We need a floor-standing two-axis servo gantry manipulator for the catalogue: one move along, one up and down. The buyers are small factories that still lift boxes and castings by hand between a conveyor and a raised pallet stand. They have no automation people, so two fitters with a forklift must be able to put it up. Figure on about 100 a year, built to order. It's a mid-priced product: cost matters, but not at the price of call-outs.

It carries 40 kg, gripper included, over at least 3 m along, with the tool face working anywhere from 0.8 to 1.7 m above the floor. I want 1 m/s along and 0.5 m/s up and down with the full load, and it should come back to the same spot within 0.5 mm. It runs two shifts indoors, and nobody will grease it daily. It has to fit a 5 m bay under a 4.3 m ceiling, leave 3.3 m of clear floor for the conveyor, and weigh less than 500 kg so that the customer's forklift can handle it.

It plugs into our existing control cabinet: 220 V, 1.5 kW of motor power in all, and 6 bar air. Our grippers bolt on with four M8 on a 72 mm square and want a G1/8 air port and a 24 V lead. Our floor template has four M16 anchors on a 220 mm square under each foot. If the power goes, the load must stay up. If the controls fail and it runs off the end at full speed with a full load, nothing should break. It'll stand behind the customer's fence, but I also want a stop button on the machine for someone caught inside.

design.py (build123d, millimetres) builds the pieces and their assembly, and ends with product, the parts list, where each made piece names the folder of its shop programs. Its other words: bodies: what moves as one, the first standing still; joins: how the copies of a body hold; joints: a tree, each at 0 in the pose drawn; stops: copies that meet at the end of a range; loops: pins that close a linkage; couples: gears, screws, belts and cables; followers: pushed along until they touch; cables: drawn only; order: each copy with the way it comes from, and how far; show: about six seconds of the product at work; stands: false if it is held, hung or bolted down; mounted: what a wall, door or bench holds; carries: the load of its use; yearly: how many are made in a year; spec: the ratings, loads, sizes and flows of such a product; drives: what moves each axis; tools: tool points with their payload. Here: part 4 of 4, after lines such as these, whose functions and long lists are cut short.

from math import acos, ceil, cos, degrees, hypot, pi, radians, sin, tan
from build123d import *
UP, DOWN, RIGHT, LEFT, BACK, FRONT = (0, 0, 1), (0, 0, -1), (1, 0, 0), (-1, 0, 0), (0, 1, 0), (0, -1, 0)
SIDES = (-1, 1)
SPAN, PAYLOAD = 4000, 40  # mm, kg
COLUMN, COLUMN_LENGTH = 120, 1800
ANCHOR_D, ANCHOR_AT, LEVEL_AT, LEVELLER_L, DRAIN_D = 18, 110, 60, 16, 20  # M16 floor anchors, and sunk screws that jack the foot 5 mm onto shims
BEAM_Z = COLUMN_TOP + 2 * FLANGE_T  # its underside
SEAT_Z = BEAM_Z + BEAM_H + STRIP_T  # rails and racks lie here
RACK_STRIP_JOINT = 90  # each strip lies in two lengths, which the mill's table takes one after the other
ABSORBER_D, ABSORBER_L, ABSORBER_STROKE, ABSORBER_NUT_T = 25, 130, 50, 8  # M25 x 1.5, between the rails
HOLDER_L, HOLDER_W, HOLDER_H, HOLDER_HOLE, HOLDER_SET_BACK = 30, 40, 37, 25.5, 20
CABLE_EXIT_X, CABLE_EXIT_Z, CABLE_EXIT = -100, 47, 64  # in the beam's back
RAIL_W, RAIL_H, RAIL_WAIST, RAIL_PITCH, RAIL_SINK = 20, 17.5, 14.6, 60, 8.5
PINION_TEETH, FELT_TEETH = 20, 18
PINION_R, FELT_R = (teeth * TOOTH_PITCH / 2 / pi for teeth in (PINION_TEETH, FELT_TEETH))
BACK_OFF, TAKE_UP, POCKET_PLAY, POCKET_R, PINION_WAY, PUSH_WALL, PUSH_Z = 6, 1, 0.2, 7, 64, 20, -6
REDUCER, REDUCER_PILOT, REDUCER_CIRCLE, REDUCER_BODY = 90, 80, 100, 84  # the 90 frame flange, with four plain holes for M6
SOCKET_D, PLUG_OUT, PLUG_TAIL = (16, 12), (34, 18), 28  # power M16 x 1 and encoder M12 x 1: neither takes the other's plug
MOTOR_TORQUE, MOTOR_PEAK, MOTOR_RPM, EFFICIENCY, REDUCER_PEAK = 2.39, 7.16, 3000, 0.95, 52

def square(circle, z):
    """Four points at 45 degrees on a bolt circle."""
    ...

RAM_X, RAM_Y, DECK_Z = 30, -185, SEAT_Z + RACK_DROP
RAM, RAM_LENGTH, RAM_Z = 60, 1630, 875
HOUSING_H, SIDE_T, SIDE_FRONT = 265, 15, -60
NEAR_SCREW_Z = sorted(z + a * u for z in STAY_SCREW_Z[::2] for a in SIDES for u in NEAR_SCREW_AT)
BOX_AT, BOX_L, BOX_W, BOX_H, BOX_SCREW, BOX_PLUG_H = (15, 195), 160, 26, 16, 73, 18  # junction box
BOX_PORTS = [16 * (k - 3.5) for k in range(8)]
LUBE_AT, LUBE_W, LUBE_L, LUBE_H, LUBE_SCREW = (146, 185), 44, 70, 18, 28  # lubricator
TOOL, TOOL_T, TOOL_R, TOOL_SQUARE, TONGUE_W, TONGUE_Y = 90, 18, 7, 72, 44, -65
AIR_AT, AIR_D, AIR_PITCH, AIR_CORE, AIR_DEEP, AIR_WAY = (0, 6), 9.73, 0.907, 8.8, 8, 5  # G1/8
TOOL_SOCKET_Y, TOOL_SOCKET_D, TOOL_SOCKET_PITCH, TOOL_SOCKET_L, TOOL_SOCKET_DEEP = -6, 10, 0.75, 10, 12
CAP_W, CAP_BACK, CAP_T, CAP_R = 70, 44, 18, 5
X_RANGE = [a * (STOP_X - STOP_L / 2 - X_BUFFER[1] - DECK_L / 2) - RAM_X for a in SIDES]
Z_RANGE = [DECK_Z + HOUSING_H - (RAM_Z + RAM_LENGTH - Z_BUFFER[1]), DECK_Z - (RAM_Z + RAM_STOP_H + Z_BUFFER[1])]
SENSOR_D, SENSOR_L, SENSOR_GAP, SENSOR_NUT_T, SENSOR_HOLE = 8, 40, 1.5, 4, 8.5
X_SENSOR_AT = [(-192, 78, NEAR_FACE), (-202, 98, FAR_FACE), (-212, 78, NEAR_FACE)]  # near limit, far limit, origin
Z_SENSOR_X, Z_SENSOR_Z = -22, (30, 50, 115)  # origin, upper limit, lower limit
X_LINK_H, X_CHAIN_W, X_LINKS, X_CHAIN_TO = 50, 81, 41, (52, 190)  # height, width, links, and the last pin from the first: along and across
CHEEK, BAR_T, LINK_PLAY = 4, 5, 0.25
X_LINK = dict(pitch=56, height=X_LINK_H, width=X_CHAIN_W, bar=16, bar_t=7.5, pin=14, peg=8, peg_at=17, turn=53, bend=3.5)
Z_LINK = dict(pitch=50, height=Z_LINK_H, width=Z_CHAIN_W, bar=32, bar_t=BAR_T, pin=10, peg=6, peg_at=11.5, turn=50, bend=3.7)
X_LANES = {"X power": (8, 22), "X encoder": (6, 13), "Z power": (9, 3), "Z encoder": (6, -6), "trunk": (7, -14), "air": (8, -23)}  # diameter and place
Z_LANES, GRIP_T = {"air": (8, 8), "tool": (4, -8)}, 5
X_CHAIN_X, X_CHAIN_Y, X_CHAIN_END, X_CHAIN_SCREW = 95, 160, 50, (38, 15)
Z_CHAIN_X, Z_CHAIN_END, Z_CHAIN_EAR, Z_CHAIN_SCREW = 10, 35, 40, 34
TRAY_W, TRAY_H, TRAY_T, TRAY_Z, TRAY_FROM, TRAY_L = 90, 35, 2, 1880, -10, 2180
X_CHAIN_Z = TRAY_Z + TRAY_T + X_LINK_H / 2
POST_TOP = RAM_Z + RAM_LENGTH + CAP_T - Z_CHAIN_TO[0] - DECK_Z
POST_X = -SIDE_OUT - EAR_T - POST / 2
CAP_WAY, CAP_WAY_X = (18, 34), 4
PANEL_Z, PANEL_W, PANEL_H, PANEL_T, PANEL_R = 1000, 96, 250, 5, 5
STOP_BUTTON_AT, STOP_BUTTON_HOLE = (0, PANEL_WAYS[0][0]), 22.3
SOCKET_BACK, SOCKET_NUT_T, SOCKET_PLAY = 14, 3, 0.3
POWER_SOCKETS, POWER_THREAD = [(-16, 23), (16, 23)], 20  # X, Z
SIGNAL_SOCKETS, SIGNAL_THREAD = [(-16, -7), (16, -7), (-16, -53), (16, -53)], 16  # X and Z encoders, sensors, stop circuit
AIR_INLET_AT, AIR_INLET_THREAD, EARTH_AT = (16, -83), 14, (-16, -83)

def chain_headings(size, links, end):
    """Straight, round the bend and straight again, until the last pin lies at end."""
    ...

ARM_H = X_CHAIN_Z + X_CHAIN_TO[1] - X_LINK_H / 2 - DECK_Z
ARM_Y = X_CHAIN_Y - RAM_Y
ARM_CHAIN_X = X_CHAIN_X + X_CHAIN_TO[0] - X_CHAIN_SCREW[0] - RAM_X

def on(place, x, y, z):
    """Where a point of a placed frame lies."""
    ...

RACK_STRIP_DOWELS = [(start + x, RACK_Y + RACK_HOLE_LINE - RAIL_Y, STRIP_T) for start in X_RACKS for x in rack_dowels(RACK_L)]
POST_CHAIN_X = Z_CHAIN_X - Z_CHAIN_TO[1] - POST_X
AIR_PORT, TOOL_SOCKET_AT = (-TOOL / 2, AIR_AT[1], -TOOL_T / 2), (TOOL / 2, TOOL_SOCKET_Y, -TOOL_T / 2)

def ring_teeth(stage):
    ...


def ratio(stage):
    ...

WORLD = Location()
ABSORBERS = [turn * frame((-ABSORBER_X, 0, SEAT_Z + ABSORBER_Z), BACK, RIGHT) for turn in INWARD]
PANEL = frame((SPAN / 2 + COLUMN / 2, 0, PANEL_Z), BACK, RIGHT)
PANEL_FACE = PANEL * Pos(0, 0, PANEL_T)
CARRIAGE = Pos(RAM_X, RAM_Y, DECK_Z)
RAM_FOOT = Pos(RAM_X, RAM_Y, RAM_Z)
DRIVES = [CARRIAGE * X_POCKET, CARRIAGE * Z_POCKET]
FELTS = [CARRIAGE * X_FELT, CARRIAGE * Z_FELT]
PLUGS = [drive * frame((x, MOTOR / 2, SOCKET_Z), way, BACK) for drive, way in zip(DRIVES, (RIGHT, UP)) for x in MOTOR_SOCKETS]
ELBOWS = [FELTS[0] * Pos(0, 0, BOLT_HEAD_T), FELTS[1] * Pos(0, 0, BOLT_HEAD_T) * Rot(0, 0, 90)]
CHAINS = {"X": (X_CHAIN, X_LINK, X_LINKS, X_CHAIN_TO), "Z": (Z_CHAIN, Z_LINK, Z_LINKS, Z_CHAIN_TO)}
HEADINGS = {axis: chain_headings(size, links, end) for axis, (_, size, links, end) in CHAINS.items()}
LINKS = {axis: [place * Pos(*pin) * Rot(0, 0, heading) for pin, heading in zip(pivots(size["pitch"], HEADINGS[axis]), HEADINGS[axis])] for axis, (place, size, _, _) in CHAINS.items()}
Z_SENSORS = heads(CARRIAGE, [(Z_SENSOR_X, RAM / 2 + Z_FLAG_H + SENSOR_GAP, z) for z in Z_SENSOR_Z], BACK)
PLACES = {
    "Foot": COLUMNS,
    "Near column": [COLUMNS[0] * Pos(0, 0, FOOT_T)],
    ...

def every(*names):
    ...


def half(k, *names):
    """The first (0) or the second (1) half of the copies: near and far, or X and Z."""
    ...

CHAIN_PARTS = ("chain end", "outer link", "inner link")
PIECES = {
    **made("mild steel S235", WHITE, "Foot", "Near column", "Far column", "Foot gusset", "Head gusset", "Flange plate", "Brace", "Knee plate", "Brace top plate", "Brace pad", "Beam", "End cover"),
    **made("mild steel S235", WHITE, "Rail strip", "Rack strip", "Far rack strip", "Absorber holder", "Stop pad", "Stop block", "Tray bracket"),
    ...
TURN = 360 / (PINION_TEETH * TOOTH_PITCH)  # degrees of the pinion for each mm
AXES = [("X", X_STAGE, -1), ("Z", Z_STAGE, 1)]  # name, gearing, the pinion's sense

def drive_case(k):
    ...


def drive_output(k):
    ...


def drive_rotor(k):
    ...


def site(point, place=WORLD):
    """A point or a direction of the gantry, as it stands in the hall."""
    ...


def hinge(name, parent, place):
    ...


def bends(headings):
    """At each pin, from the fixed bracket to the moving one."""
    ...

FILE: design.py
BODIES = {
    "frame": [],
    "carriage": every(
        "X block", "X block screw", "Deck", "Upright", "Upright screw", "Housing dowel", "Stay", "Stay screw", "Stay foot screw", "Near side plate", "Far side plate", "Side plate screw", "Z block", "Z block screw",
        "Tie bar", "Tie bar screw", "Sensor hanger", "Hanger screw", "Sensor", "Sensor nut", "Junction box", "Junction box screw", "Sensor plug", "Lubricator", "Lubricator screw", "Chain arm", "Chain arm screw",
        "Chain post", "Post ear", "Post cap", "Post screw", "Reducer plate", "Reducer screw", "Plate washer", "Plate screw", "Push screw", "Push nut", "Motor plug", "Felt spindle", "Hollow bolt", "Grease elbow",
        "Pocket screw", "X pinion guard", "X guard screw", "Z pinion guard", "Z guard screw", "Filler bar", "Filler screw", "Striker", "Striker dowel", "Striker screw", "Reducer nut", "Encoder plug",
    ) + half(1, "X chain end", "X chain screw", "X chain nut") + half(0, "Z chain end", "Z chain screw") + [copy for k in (0, 1) for copy in drive_case(k)],
    "ram": every(
        "Ram", "Z rail", "Nut bar", "Z rail screw", "Z rack", "Z rack screw", "Z rack dowel", "Z flag", "Z flag screw", "Ram cap", "Tool dowel", "Tool plate", "Ram end screw", "Ram stop", "Ram stop screw", "Z buffer", "Air fitting", "Tool socket",
    ) + half(1, "Z chain end", "Z chain screw"),
}
JOINTS = [
    {"name": "X", "type": "slide", "on": "frame", "moves": "carriage", "at": site((RAM_X, 0, SEAT_Z + RAIL_H / 2)), "axis": site(RIGHT), "range": X_RANGE},
    {"name": "Z", "type": "slide", "on": "carriage", "moves": "ram", "at": site((0, 0, HOUSING_H / 2), CARRIAGE), "axis": site(UP), "range": Z_RANGE},
]
COUPLES, SERVOS = [], []
for k, (axis, stage, sense) in enumerate(AXES):
    BODIES[f"{axis} pinion"] = drive_output(k) + half(k, "Pinion spacer", "Key", "Pinion", "Pinion retainer", "Retainer screw")
    BODIES[f"{axis} rotor"] = drive_rotor(k)
    BODIES[f"{axis} felt gear"] = half(k, "Felt gear")
    JOINTS += [hinge(f"{axis} pinion", "carriage", DRIVES[k]), hinge(f"{axis} rotor", "carriage", DRIVES[k]), hinge(f"{axis} felt gear", "carriage", PLACES["Felt gear"][k])]
    COUPLES += [
        {"follows": f"{axis} pinion", "drive": axis, "ratio": sense * TURN, "between": [f"Pinion-{k + 1}", f"{axis} rack-1"]},
        {"follows": f"{axis} felt gear", "drive": axis, "ratio": sense * TURN * PINION_TEETH / FELT_TEETH, "between": [f"Felt gear-{k + 1}", f"{axis} rack-1"]},
        {"follows": f"{axis} rotor", "drive": f"{axis} pinion", "ratio": ratio(stage), "between": [f"{axis} sun-1", f"{axis} carrier-1"], "unit": True},
    ]
    for planet, place in zip(every(f"{axis} planet"), PLACES[f"{axis} planet"]):
        BODIES[planet.replace("-", " ")] = [planet]
        JOINTS.append(hinge(planet.replace("-", " "), f"{axis} pinion", place))
        COUPLES.append({"follows": planet.replace("-", " "), "drive": f"{axis} pinion", "ratio": -ring_teeth(stage) / stage["planet"], "between": [planet, f"{axis} carrier-1"], "unit": True})
    rated, peak = (round(min(torque * ratio(stage) * EFFICIENCY, REDUCER_PEAK) * 1000 / PINION_R) for torque in (MOTOR_TORQUE, MOTOR_PEAK))
    SERVOS.append({"joint": axis, "by": [f"Stator-{k + 1}", f"{axis} rotor-1"], "rated": rated, "peak": peak, "speed": round(MOTOR_RPM * 6 / ratio(stage) / TURN), "brake": axis == "Z"})

# The striker pushes each shock absorber's plunger in, and the absorber's own spring brings it back.
FOLLOWERS = []
for name, plunger, place in zip(("near plunger", "far plunger"), every("Absorber plunger"), ABSORBERS):
    BODIES[name] = [plunger]
    JOINTS.append({"name": name, "type": "slide", "on": "frame", "moves": name, "at": site(place.position), "axis": site(-Plane(place).z_dir), "range": [0, ABSORBER_STROKE]})
    FOLLOWERS.append({"joint": name, "between": [plunger, "Striker-1"], "toward": -1})

# Each chain hangs link by link on its two brackets, and one of its pins closes the loop.
LOOPS, CLOSING_PIN = [], {"X": 30, "Z": 0}
for axis, size, fixed, moving in (("X", X_LINK, "frame", "carriage"), ("Z", Z_LINK, "carriage", "ram")):
    names = [f"{axis} link {k + 1}" for k in range(len(LINKS[axis]))]
    BODIES.update({name: [f"{axis} {('outer', 'inner')[k % 2]} link-{k // 2 + 1}"] for k, name in enumerate(names)})
    members, pins, drawn, closing = [fixed, *names, moving], [*LINKS[axis], PLACES[f"{axis} chain end"][1]], bends(HEADINGS[axis]), CLOSING_PIN[axis]
    for k in [*range(closing), *range(len(names), closing, -1)]:
        parent, child, place = (members[k], members[k + 1], pins[k]) if k < closing else (members[k + 1], members[k], pins[k] * Rot(180, 0, 0))
        JOINTS.append({**hinge(f"{axis} pin {k}", parent, place), "moves": child, "range": [-drawn[k], size["turn"] - drawn[k]], "limp": True})
    LOOPS.append({"between": members[closing:closing + 2], "at": site(pins[closing].position), "axis": site(Plane(pins[closing]).z_dir)})

# The beam is stitch-welded from the middle outward, stress-relieved at 600 C and pressed straight to 1 mm. Only then are its seats, rib,
# flanges and pads milled out of 2 to 6 mm of stock, and the seats and the rib's flanks ground from end to end in one holding.
# Columns and braces are welded in fixtures, then faced, and drilled in jigs that lie on those faces: their holes meet within 0.5.
# Welds are MIG fillets, laid before the paint goes on; their beads are left off
COLUMN_TUBES = ["Near column-1", "Far column-1"]
JOINS = [
    *[[tube, other, "weld"] for k, tube in enumerate(COLUMN_TUBES) for other in [*half(k, "Foot", "Foot gusset", "Head gusset"), f"Flange plate-{k + 1}"]],
    *[[f"Foot-{k + 1}", gusset, "weld"] for k in (0, 1) for gusset in half(k, "Foot gusset")],
    *[[f"Flange plate-{k + 1}", gusset, "weld"] for k in (0, 1) for gusset in half(k, "Head gusset")],
    *[[f"Brace-{k + 1}", plate, "weld"] for k in (0, 1) for plate in half(k, "Knee plate", "Brace top plate")],
    *[["Beam-1", other, "weld"] for other in every("End cover", "Rail strip", "Rack strip", "Far rack strip", "Absorber holder", "Stop pad", "Brace pad") + half(1, "Flange plate")],
    *[["Tray-1", bracket, "weld"] for bracket in every("Tray bracket")],
    *[["Chain post-1", other, "weld"] for other in every("Post ear", "Post cap")],
    *[[f"Flange plate-{k + 1}", dowel, "press"] for k in (0, 1) for dowel in half(k, "Flange dowel")],
    *[[f"Stop pad-{k}", f"Stop dowel-{k}", "press"] for k in (1, 2)],
    *[["Rack strip-1" if x < RACK_STRIP_JOINT else "Far rack strip-1", dowel, "press"] for dowel, (x, _, _) in zip(every("X rack dowel"), RACK_STRIP_DOWELS)],
    *[["Ram-1", dowel, "press"] for dowel in every("Z rack dowel", "Tool dowel")],
    ["Striker-1", "Striker dowel-1", "press"],
    *[[holder, dowel, "press"] for k, holder in enumerate(("Deck-1", "Upright-1")) for dowel in half(k, "Housing dowel")],
    ["Beam-1", "Cable entry-1", "press"],
]


# ---------------------------------------------------------------- order of assembly
def put(copies, way=None, travel=60):
    return {"put": copies, **({"from": site(way), "travel": travel} if way else {})}


def put_by(copies, *path):
    return {"put": copies, "path": [site(move) for move in path]}


def group(name, *steps):
    return {"group": name, "steps": list(steps)}


def column_steps(k):
    return group(
        f"column {k + 1}",
        put(half(k, "Foot")), put([COLUMN_TUBES[k]], UP), put([f"Flange plate-{k + 1}"], UP),
        *[put([gusset], way) for gusset, way in zip(half(k, "Foot gusset"), (RIGHT, BACK, LEFT, FRONT))],
        *[put([gusset], way, 120) for gusset, way in zip(half(k, "Head gusset"), (RIGHT, LEFT))],
        put(half(k, "Levelling screw"), UP), put(half(k, "Flange dowel"), UP),
    )


def brace_steps(k):
    return group(f"brace {k + 1}", put(half(k, "Brace")), put(half(k, "Knee plate"), (LEFT, RIGHT)[k]), put(half(k, "Brace top plate"), UP))


def absorber_steps(k):
    inward, (front, rear) = Plane(ABSORBERS[k]).z_dir, half(k, "Absorber nut")
    return [put(half(k, "Shock absorber", "Absorber plunger"), inward, ABSORBER_L), put([front], inward, 100), put([rear], -inward, ABSORBER_L - HOLDER_SET_BACK - HOLDER_L + 2)]


def felt_steps(k, way):
    name, back = f"{AXES[k][0]} felt", Plane(FELTS[k]).z_dir
    return [group(name, put(half(k, "Felt spindle")), put(half(k, "Felt gear"), back)), put([f"@{name}"], way), put(half(k, "Hollow bolt"), back), put(half(k, "Grease elbow"), back)]


def drive_steps(k):
    """Built on the bench, lowered into its pocket out of mesh, and pushed home."""
    axis, plane = AXES[k][0], Plane(DRIVES[k])
    return [
        group(
            f"{axis} drive",
            put(drive_case(k) + drive_output(k) + drive_rotor(k) + every(f"{axis} planet")),
            put(half(k, "Reducer plate"), -plane.z_dir), put(half(k, "Reducer screw"), -plane.z_dir),
            *[put_by([nut], plane.z_dir * 8, plane.x_dir * x + plane.y_dir * y) for nut, (x, y, _) in zip(half(k, "Reducer nut"), square(REDUCER_CIRCLE, 0))],
            put(half(k, "Pinion spacer"), -plane.z_dir), put(half(k, "Key"), plane.x_dir),
            put(half(k, "Pinion"), -plane.z_dir), put(half(k, "Pinion retainer"), -plane.z_dir), put(half(k, "Retainer screw"), -plane.z_dir),
        ),
        put_by([f"@{axis} drive"], plane.y_dir * (BACK_OFF - TAKE_UP), plane.z_dir * 250),
        put(half(k, "Plate washer"), plane.z_dir, 200), put(half(k, "Plate screw"), plane.z_dir, 200),
        put(half(k, "Push screw"), plane.y_dir), put(half(k, "Push nut"), plane.y_dir), put(half(k, "Motor plug", "Encoder plug"), plane.y_dir),
    ]


# Each rack is pushed against its shoulder, gauged to its neighbour and screwed down; its dowel holes are then drilled and reamed through it.
# The ram hangs on a hoist until its drive is in mesh and the brake is proved; the hoist is left out
ORDER = [
    column_steps(0), put(["@column 1"]), column_steps(1), put(["@column 2"], UP),
    group(
        "beam",
        put(every("Beam")), put(half(0, "End cover"), LEFT), put(half(1, "End cover"), RIGHT), put(half(1, "Flange plate"), DOWN), put(every("Brace pad"), DOWN),
        put(every("Absorber holder"), UP), put(["Rail strip-1", "Rack strip-1"], UP), put(["Rail strip-2", "Far rack strip-1"], UP), put(every("Stop pad"), UP),
    ),
    put(["@beam"], UP), put(half(0, "Flange screw"), UP, 140), put(half(1, "Flange screw"), DOWN),
    brace_steps(0), put(["@brace 1"], FRONT, 200), brace_steps(1), put(["@brace 2"], FRONT, 200),
    put(half(0, "Knee sleeve"), LEFT, 150), put(half(1, "Knee sleeve"), RIGHT, 150), put(every("Beam sleeve"), UP, 150),
    put(half(0, "Knee screw"), LEFT, 150), put(half(1, "Knee screw"), RIGHT, 150), put(every("Brace top screw"), UP, 150),
    *absorber_steps(0), *absorber_steps(1),
    put(every("Front rail", "Rear rail"), UP), put(every("X rail screw"), UP),
    put(every("X rack"), UP), put(every("X rack screw"), UP), put(every("X rack dowel"), UP),
    put(["X block-1", "X block-3"], LEFT, SPAN / 2 + 200), put(["X block-2", "X block-4"], RIGHT, SPAN / 2 + 200),
    put(every("Stop dowel"), UP), put(every("Stop block"), UP), put(every("Stop screw"), UP), put(half(0, "X buffer"), RIGHT), put(half(1, "X buffer"), LEFT),
    put(every("Near flag", "Far flag"), FRONT), put(every("X flag screw"), FRONT), put(every("Cable entry"), BACK),
    group(
        "housing",
        put(every("Deck")), put(half(0, "Housing dowel"), UP), put(every("Upright"), UP), put(every("Upright screw"), DOWN),
        group("striker", put(every("Striker")), put(every("Striker dowel"), UP)), put(["@striker"], DOWN), put(every("Striker screw"), UP),
        put(half(0, "Stay"), LEFT), put(half(1, "Stay"), RIGHT), put(half(0, "Stay screw"), LEFT), put(half(1, "Stay screw"), RIGHT), put(every("Stay foot screw"), DOWN),
        put(half(1, "Housing dowel"), FRONT), put(every("Far side plate"), FRONT), put(every("Side plate screw")[len(NEAR_SCREW_Z):] + every("Pocket screw"), BACK),
        put(every("Filler bar"), LEFT), put(every("Filler screw"), RIGHT), *felt_steps(1, FRONT),
    ),
    put(["@housing"], UP), put(every("X block screw"), UP),
    *felt_steps(0, BACK),
    group(
        "ram",
        put(every("Ram")), put(every("Nut bar"), UP, RAM_LENGTH), put(half(0, "Z rail"), LEFT), put(half(1, "Z rail"), RIGHT), put(half(0, "Z rail screw"), LEFT), put(half(1, "Z rail screw"), RIGHT),
        put(every("Z rack"), BACK), put(every("Z rack screw"), BACK), put(every("Z rack dowel"), BACK), put(every("Z flag"), BACK), put(every("Z flag screw"), BACK),
        put(["Z block-1", "Z block-3"], UP, 500), put(["Z block-2", "Z block-4"], UP, 350),
        put(every("Ram cap"), UP), put(half(0, "Ram end screw"), UP), put(every("Z buffer")[:2], DOWN), put(every("Tool dowel"), DOWN),
        group("tool plate", put(every("Tool plate")), put(every("Air fitting"), UP), put(every("Tool socket"), RIGHT), put(every("Ram stop"), UP), put(every("Ram stop screw"), DOWN), put(every("Z buffer")[2:], UP)),
        put(["@tool plate"], DOWN), put(half(1, "Ram end screw"), DOWN),
    ),
    put_by(["@ram"], (-10, 0, 0), (0, -200, 0)), put(half(1, "Z block screw"), RIGHT),
    put(every("Near side plate"), LEFT), put(half(0, "Z block screw"), LEFT), put(every("Side plate screw")[:len(NEAR_SCREW_Z)], BACK), put(every("Tie bar"), FRONT),
    put(half(0, "Tie bar screw"), DOWN), put(half(1, "Tie bar screw"), UP),
    put(half(1, "Sensor"), BACK), put(every("Sensor nut")[6:], BACK),
    put(every("Sensor hanger"), LEFT), put(every("Hanger screw"), LEFT), put(half(0, "Sensor"), UP), put(every("Sensor nut")[:3], UP), put(every("Sensor nut")[3:6], DOWN),
    put(every("Junction box"), UP), put(every("Junction box screw"), UP), put(every("Sensor plug"), UP), put(every("Lubricator"), UP, 150), put(every("Lubricator screw"), UP, 100),
    *drive_steps(0), *drive_steps(1),
    put(every("X pinion guard"), BACK, 100), put(every("X guard screw"), DOWN),
    put(half(0, "Z pinion guard"), UP), put(half(0, "Z guard screw"), UP), put(half(1, "Z pinion guard"), DOWN), put(half(1, "Z guard screw"), DOWN),
    group("tray", put(every("Tray")), put(every("Tray bracket"), DOWN)), put(["@tray"], BACK, 150), put(every("Tray screw"), BACK, 150),
    put(every("Chain arm"), UP), put(every("Chain arm screw"), UP),
    put_by(every(*[f"X {part}" for part in CHAIN_PARTS]), (X_CHAIN_END, 0, 0), (0, 0, TRAY_H), (0, 150, 0)), put(half(0, "X chain screw"), UP, 40), put(half(1, "X chain screw"), UP), put(every("X chain nut"), DOWN, 20),
    group("post", put(every("Chain post")), put(every("Post ear"), RIGHT), put(every("Post cap"), UP)), put(["@post"], LEFT), put(every("Post screw"), LEFT),
    put(every(*[f"Z {part}" for part in CHAIN_PARTS]), UP), put(every("Z chain screw"), UP, 25),
    group(
        "socket plate",
        put(every("Socket plate")), put(every("Power socket", "Z power socket", "X encoder socket", "Z encoder socket", "Signal socket", "Stop socket"), LEFT), put(every("Power socket nut", "Signal socket nut"), RIGHT),
        put(every("Air inlet", "Earth screw"), RIGHT), put(every("Earth lock washer"), LEFT), put(every("Earth lug"), LEFT), put(every("Earth nut"), LEFT),
        put(half(0, "Stop button"), RIGHT), put(half(0, "Stop contacts"), LEFT),
    ),
    put(["@socket plate"], RIGHT), put(half(0, "Socket plate screw"), RIGHT),
    group("button plate", put(every("Button plate")), put(half(1, "Stop button"), LEFT), put(half(1, "Stop contacts"), RIGHT)),
    put(["@button plate"], LEFT), put(half(1, "Socket plate screw"), LEFT),
    put(half(0, "Hand hole lid"), LEFT), put(half(0, "Lid screw"), LEFT), put(half(1, "Hand hole lid"), RIGHT), put(half(1, "Lid screw"), RIGHT),
]

# ---------------------------------------------------------------- cables
def lay(body, place, d, *points):
    """Straight from corner to corner, and round each on a radius of 3.5 diameters or more."""
    points = [Vector(point) for point in points]
    ways = [(b - a).normalized() for a, b in zip(points, points[1:])]
    marks = [(points[0], ways[0])]
    for corner, before, after in zip(points[1:], ways, ways[1:]):
        turn, inward = radians(before.get_angle(after)), (after - before * before.dot(after)).normalized()
        radius = d * max(3.5, 1 / tan(turn / 2))
        start, steps = corner - before * radius * tan(turn / 2), ceil(turn / 0.55)
        for a in (turn * k / steps for k in range(steps + 1)):
            marks.append((start + (before * sin(a) + inward * (1 - cos(a))) * radius, before * cos(a) + inward * sin(a)))
    marks.append((points[-1], ways[-1]))
    return [[body, site(point, place), site(way, Location((0, 0, 0), place.orientation))] for point, way in marks]


def through_chain(axis, lane):
    _, size, _, _ = CHAINS[axis]
    return [[f"{axis} link {k + 1}", site((size["pitch"] / 2, 0, lane), place), site(Plane(place).x_dir)] for k, place in enumerate(LINKS[axis])]


def cable(d, finish, *runs):
    return {"d": d, "finish": finish, "through": [mark for run in runs for mark in run]}


def local(place, x, y, z):
    """A point of a placed piece, in the carriage's frame."""
    return on(CARRIAGE.inverse() * place, x, y, z)


def feed(name, socket, back, layer, *onward, finish="black rubber", then=()):
    """From its socket up the column, along the beam, out of its back, through the X chain and on over the carriage; None keeps the chain's lane or height."""
    (d, lane), (x, y, z) = X_LANES[name], on(PANEL_FACE, *socket, -back)
    riser, level, way_out = SPAN / 2 + RISERS[layer], BEAM_Z + LEVELS[layer], CABLE_EXIT_X - lane
    chain_end = (ARM_CHAIN_X, ARM_Y + lane, ARM_H + X_LINK_H / 2)
    in_frame = lay("frame", WORLD, d, (x, y, z), (riser, y, z), (riser, y, level), (800, y / 2, level), (550, -lane, level), (350, -lane, level), (150, -lane, X_CHAIN_Z),
                   (way_out, -lane, X_CHAIN_Z), (way_out, X_CHAIN_Y + lane, X_CHAIN_Z), (X_CHAIN_X - X_CHAIN_SCREW[0], X_CHAIN_Y + lane, X_CHAIN_Z))
    on_carriage = lay("carriage", CARRIAGE, d, chain_end, *[[kept if c is None else c for c, kept in zip(point, chain_end)] for point in onward])
    return cable(d, finish, in_frame, through_chain("X", -lane), on_carriage, then)


def up_the_post(name, x):
    lane = Z_LANES[name][1]
    return (x, lane, DECK_RUN), (x, lane, 150), (POST_X + POST_CHAIN_X, lane, 300), (POST_X + POST_CHAIN_X, lane, POST_TOP + BAR_T)


def down_the_ram(name, foot, *onward):
    """Through the Z chain, the cap and the ram's bore."""
    (d, lane), top = Z_LANES[name], RAM_LENGTH + CAP_T
    return through_chain("Z", lane) + lay("ram", RAM_FOOT, d, (Z_CHAIN_X, lane, top + Z_CHAIN_END + 5), (Z_CHAIN_X, lane, top + 30), (CAP_WAY_X, lane, top), (CAP_WAY_X, lane, 300), (*foot[:2], 100), foot, *onward)


RISERS, LEVELS, DECK_RUN, Z_RUN = (18, 1, -16), (62, 50, 38), 28, 52  # power, feedback and the rest lie apart
X_POWER, X_ENCODER, Z_POWER, Z_ENCODER = (local(plug, PLUG_TAIL, 0, out) for plug, out in zip(PLUGS, 2 * PLUG_OUT))
PORTS = [(BOX_AT[0] + x, BOX_AT[1] - 5.5, DECK_RUN) for x in BOX_PORTS]
LUBE_OUT = [(LUBE_AT[0] + 12, LUBE_AT[1] + b * (LUBE_L / 2 - 6), LUBE_H / 2) for b in SIDES]
X_GREASE, Z_GREASE = (local(elbow, 10, 0, 12) for elbow in ELBOWS)
LUG = PANEL.inverse() * PLACES["Earth lug"][0]

# The cabinet (220 V single phase, 3 kVA) is left out; its cables plug into the socket plate, where no two sockets have the same poles and coding.
#   It holds the isolator, a 16 A breaker, a type B residual current device, the braking resistors, and a 1.5 A fuse for each 24 V rail.
#   Motor rail: 0 to 220 V three phase from two 750 W servo drives, 4.2 A rated and 12.6 A peak each.
#     X motor: drive X, power socket, 4 x 0.75 mm2. Z motor: drive Z, Z power socket, 4 x 0.75 mm2. Sockets and plugs bear 14 A.
#   Brake rail: 24 V 0.6 A from the cabinet's 5 A supply, switched by drive Z's brake output and the safety relay; 2 x 0.5 mm2 in the Z motor's cable.
#   Encoder rail: 5 V 0.2 A from each drive; the X and the Z encoder socket, three screened pairs each.
#   Control rail: 24 V 1.2 A from the same supply; the signal socket and the 12-core trunk to the junction box.
#     Its ports 1 to 3 take the X origin and limits, 5 to 7 those of Z, to six PLC inputs; port 4 is the tool's valve and sensor, port 8 the lubricator, on PLC outputs.
#   Stop circuit: 24 V in two channels from a safety relay with delayed contacts, through the stop buttons on the cabinet's door, on the pendant
#     and outside the gate, the gate's switch and, by the stop socket, both NC contacts of the button on each column, in series, for someone inside.
#     It is a stop of category 1 (IEC 60204-1). The relay's instant contacts call the quick stop of both drives: X stands in 0.11 s and 75 mm
#     (1,300 N of its 1,600), Z in 25 mm. Drive Z then closes the brake; after 0.3 s the delayed contacts cut the brake rail and the torque of both (STO).
#     Without torque, as on loss of mains or a drive's fault, NC contacts short each motor through its drive's dynamic brake resistors: X stops in about 0.2 m.
#     Carriage and ram can crush: the gantry works behind the site's fence, whose gate stays locked until the torque is off. A restart needs a reset by hand.
#   Earth: the earth core of each power socket goes to its motor and to the earth screw; bare seats bond the socket plate, columns and beam.
#   Air: 6 bar from the inlet to the port in the tool plate's edge; the valve belongs to the gripper.
# Each lead comes ready-made. It is laid into the opened chain, drawn socket first through the beam's back, turned down the column at the hand hole
#   and set into the socket plate from behind. It comes out the same way, and is drawn up into the beam before the frame is unbolted.
CABLES = [
    feed("X power", POWER_SOCKETS[0], SOCKET_BACK, 0, (50, None, None), (0, *X_POWER[1:]), X_POWER),
    feed("X encoder", SIGNAL_SOCKETS[0], SOCKET_BACK, 1, (50, None, None), (0, *X_ENCODER[1:]), X_ENCODER),
    feed("Z power", POWER_SOCKETS[1], SOCKET_BACK, 0, (3, None, None), (3, 268, Z_RUN), (Z_POWER[0], 268, Z_RUN), (Z_POWER[0], 268, Z_POWER[2]), Z_POWER),
    feed("Z encoder", SIGNAL_SOCKETS[1], SOCKET_BACK, 1, (14, None, None), (14, 286, Z_RUN), (Z_ENCODER[0], 286, Z_RUN), (Z_ENCODER[0], 286, Z_ENCODER[2]), Z_ENCODER),
    feed("trunk", SIGNAL_SOCKETS[2], SOCKET_BACK, 2, (24, None, None), (24, 270, BOX_H / 2), (24, BOX_AT[1] + BOX_W / 2, BOX_H / 2)),
    feed("air", AIR_INLET_AT, 16, 2, (35, None, None), (35, 150, 65), (-116, 150, 65), (-116, 75, DECK_RUN), *up_the_post("air", -116), finish="white plastic", then=down_the_ram("air", (*AIR_AT, 8))),
    cable(4, "black rubber", lay("carriage", CARRIAGE, 4, PORTS[3], (PORTS[3][0], 152, DECK_RUN), (-102, 152, DECK_RUN), *up_the_post("tool", -102)), down_the_ram("tool", (-6, *TOOL_SOCKET_AT[1:]), (TOOL / 2 - TOOL_SOCKET_L, *TOOL_SOCKET_AT[1:]))),
    *[cable(4, "black rubber", lay("carriage", CARRIAGE, 4, (x, y, z + SENSOR_L), (x, y, DECK_RUN), (x, lane, DECK_RUN), (port[0], lane, DECK_RUN), port))
      for (x, y, z), lane, port in zip(X_SENSOR_AT, (158, 164, 170), PORTS[2::-1])],
    *[cable(4, "black rubber", lay("carriage", CARRIAGE, 4, local(sensor, 0, 0, SENSOR_L), (Z_SENSOR_X, 118, z), (port[0], 150, DECK_RUN), port)) for sensor, z, port in zip(Z_SENSORS, Z_SENSOR_Z, PORTS[4:7])],
    cable(4, "black rubber", lay("carriage", CARRIAGE, 4, PORTS[7], (PORTS[7][0], 125, DECK_RUN), (LUBE_AT[0], 125, 40), (LUBE_AT[0], LUBE_AT[1] - LUBE_W / 2 + 1, 40))),
    cable(4, "white plastic", lay("carriage", CARRIAGE, 4, LUBE_OUT[1], (LUBE_OUT[1][0], 250, LUBE_H / 2), (80, *X_GREASE[1:]), X_GREASE)),
    cable(4, "white plastic", lay("carriage", CARRIAGE, 4, LUBE_OUT[0], (LUBE_OUT[0][0], Z_GREASE[1], LUBE_H / 2), (LUBE_OUT[0][0], *Z_GREASE[1:]), Z_GREASE)),
    cable(4, "black rubber", lay("frame", PANEL, 4, (0, STOP_BUTTON_AT[1] - 15, -34), (0, -25, -34), (*SIGNAL_SOCKETS[3], -34), (*SIGNAL_SOCKETS[3], PANEL_T - SOCKET_BACK))),
    # From button to button, under the other cables; its two return cores are crimped to those of the stop socket
    cable(4, "black rubber", lay("frame", WORLD, 4, *[(a * (SPAN / 2 + COLUMN / 2 - 34), 0, z) for a, z in (
        (1, PANEL_Z + STOP_BUTTON_AT[1] + 15), (1, BEAM_Z + 20), (-1, BEAM_Z + 20), (-1, PANEL_Z + STOP_BUTTON_AT[1] + 15))])),
    *[cable(2.5, "#8fb022 plastic", lay("frame", PANEL, 2.5, on(LUG, 0, 20, 2.25), on(LUG, 0, 27, 2.25), (a * 3, -25, -24), (a * 11, y - 5, -24), (a * 11, y - 5, PANEL_T - SOCKET_BACK))) for a, (_, y) in zip(SIDES, POWER_SOCKETS)],
]


# ---------------------------------------------------------------- show
def pose(x, z):
    joints = {"X": x, "Z": z}
    for axis, (_, size, links, end) in CHAINS.items():
        rolled = bends(chain_headings(size, links, (end[0] + joints[axis], end[1])))
        joints.update({f"{axis} pin {k}": now - drawn for k, (now, drawn) in enumerate(zip(rolled, bends(HEADINGS[axis]))) if k != CLOSING_PIN[axis]})
    return joints


def move(start, end, seconds):
    ticks = round(seconds / TICK)
    shares = [(1 - cos(pi * (k + 1) / ticks)) / 2 for k in range(ticks)]
    return [{"move": pose(*(a + (b - a) * share for a, b in zip(start, end))), "seconds": TICK, "steady": True} for share in shares]


TICK = 0.06
CYCLE = [(0, 0, 0), (-1000, -130, 1.2), (-1000, 350, 1.2), (1000, 750, 2.4), (1000, 250, 1.2), (0, 0, 1.2)]
SHOW = [step for start, end in zip(CYCLE, CYCLE[1:]) for step in move(start[:2], end[:2], end[2])]

product = {
    "name": "Two-axis servo gantry manipulator",
    "yearly": 100,
    "pieces": PIECES,
    "bodies": BODIES,
    "joins": JOINS,
    "joints": JOINTS,
    "stops": [
        {"joint": "X", "at": X_RANGE[0], "between": ["Deck-1", "X buffer-1"]},
        {"joint": "X", "at": X_RANGE[1], "between": ["Deck-1", "X buffer-2"]},
        {"joint": "Z", "at": Z_RANGE[0], "between": ["Z buffer-1", "Tie bar-2"]},
        {"joint": "Z", "at": Z_RANGE[1], "between": ["Z buffer-3", "Tie bar-1"]},
    ],
    "loops": LOOPS,
    "couples": COUPLES,
    "followers": FOLLOWERS,
    "drives": SERVOS,
    "tools": [{"on": "Tool plate-1", "at": site((0, 0, -TOOL_T), RAM_FOOT), "payload_kg": PAYLOAD}],
    "cables": CABLES,  # with their slack and ties left off
    "order": ORDER,
    "show": SHOW,
    "stands": False,
    "mounted": every("Foot"),  # on eight M16 anchors, which are the site's
    "carries": [{"on": ["Tool plate-1"], "newtons": 10 * PAYLOAD}],
    "spec": {
        "grams": 430000,
        "volts": 220,
        "watts": 1500,
        "mates": [["Tool plate-1", "G1/8"], ["Tool plate-1", f"holes {TOOL_SQUARE}"], ["Foot-1", f"holes {2 * ANCHOR_AT}"]],
        "flows": [{"of": "air", "bar": 6, "in": site((*AIR_INLET_AT, 10), PANEL_FACE), "out": site((2 - TOOL / 2, *AIR_PORT[1:]), RAM_FOOT), "bore": AIR_WAY}],
    },
}
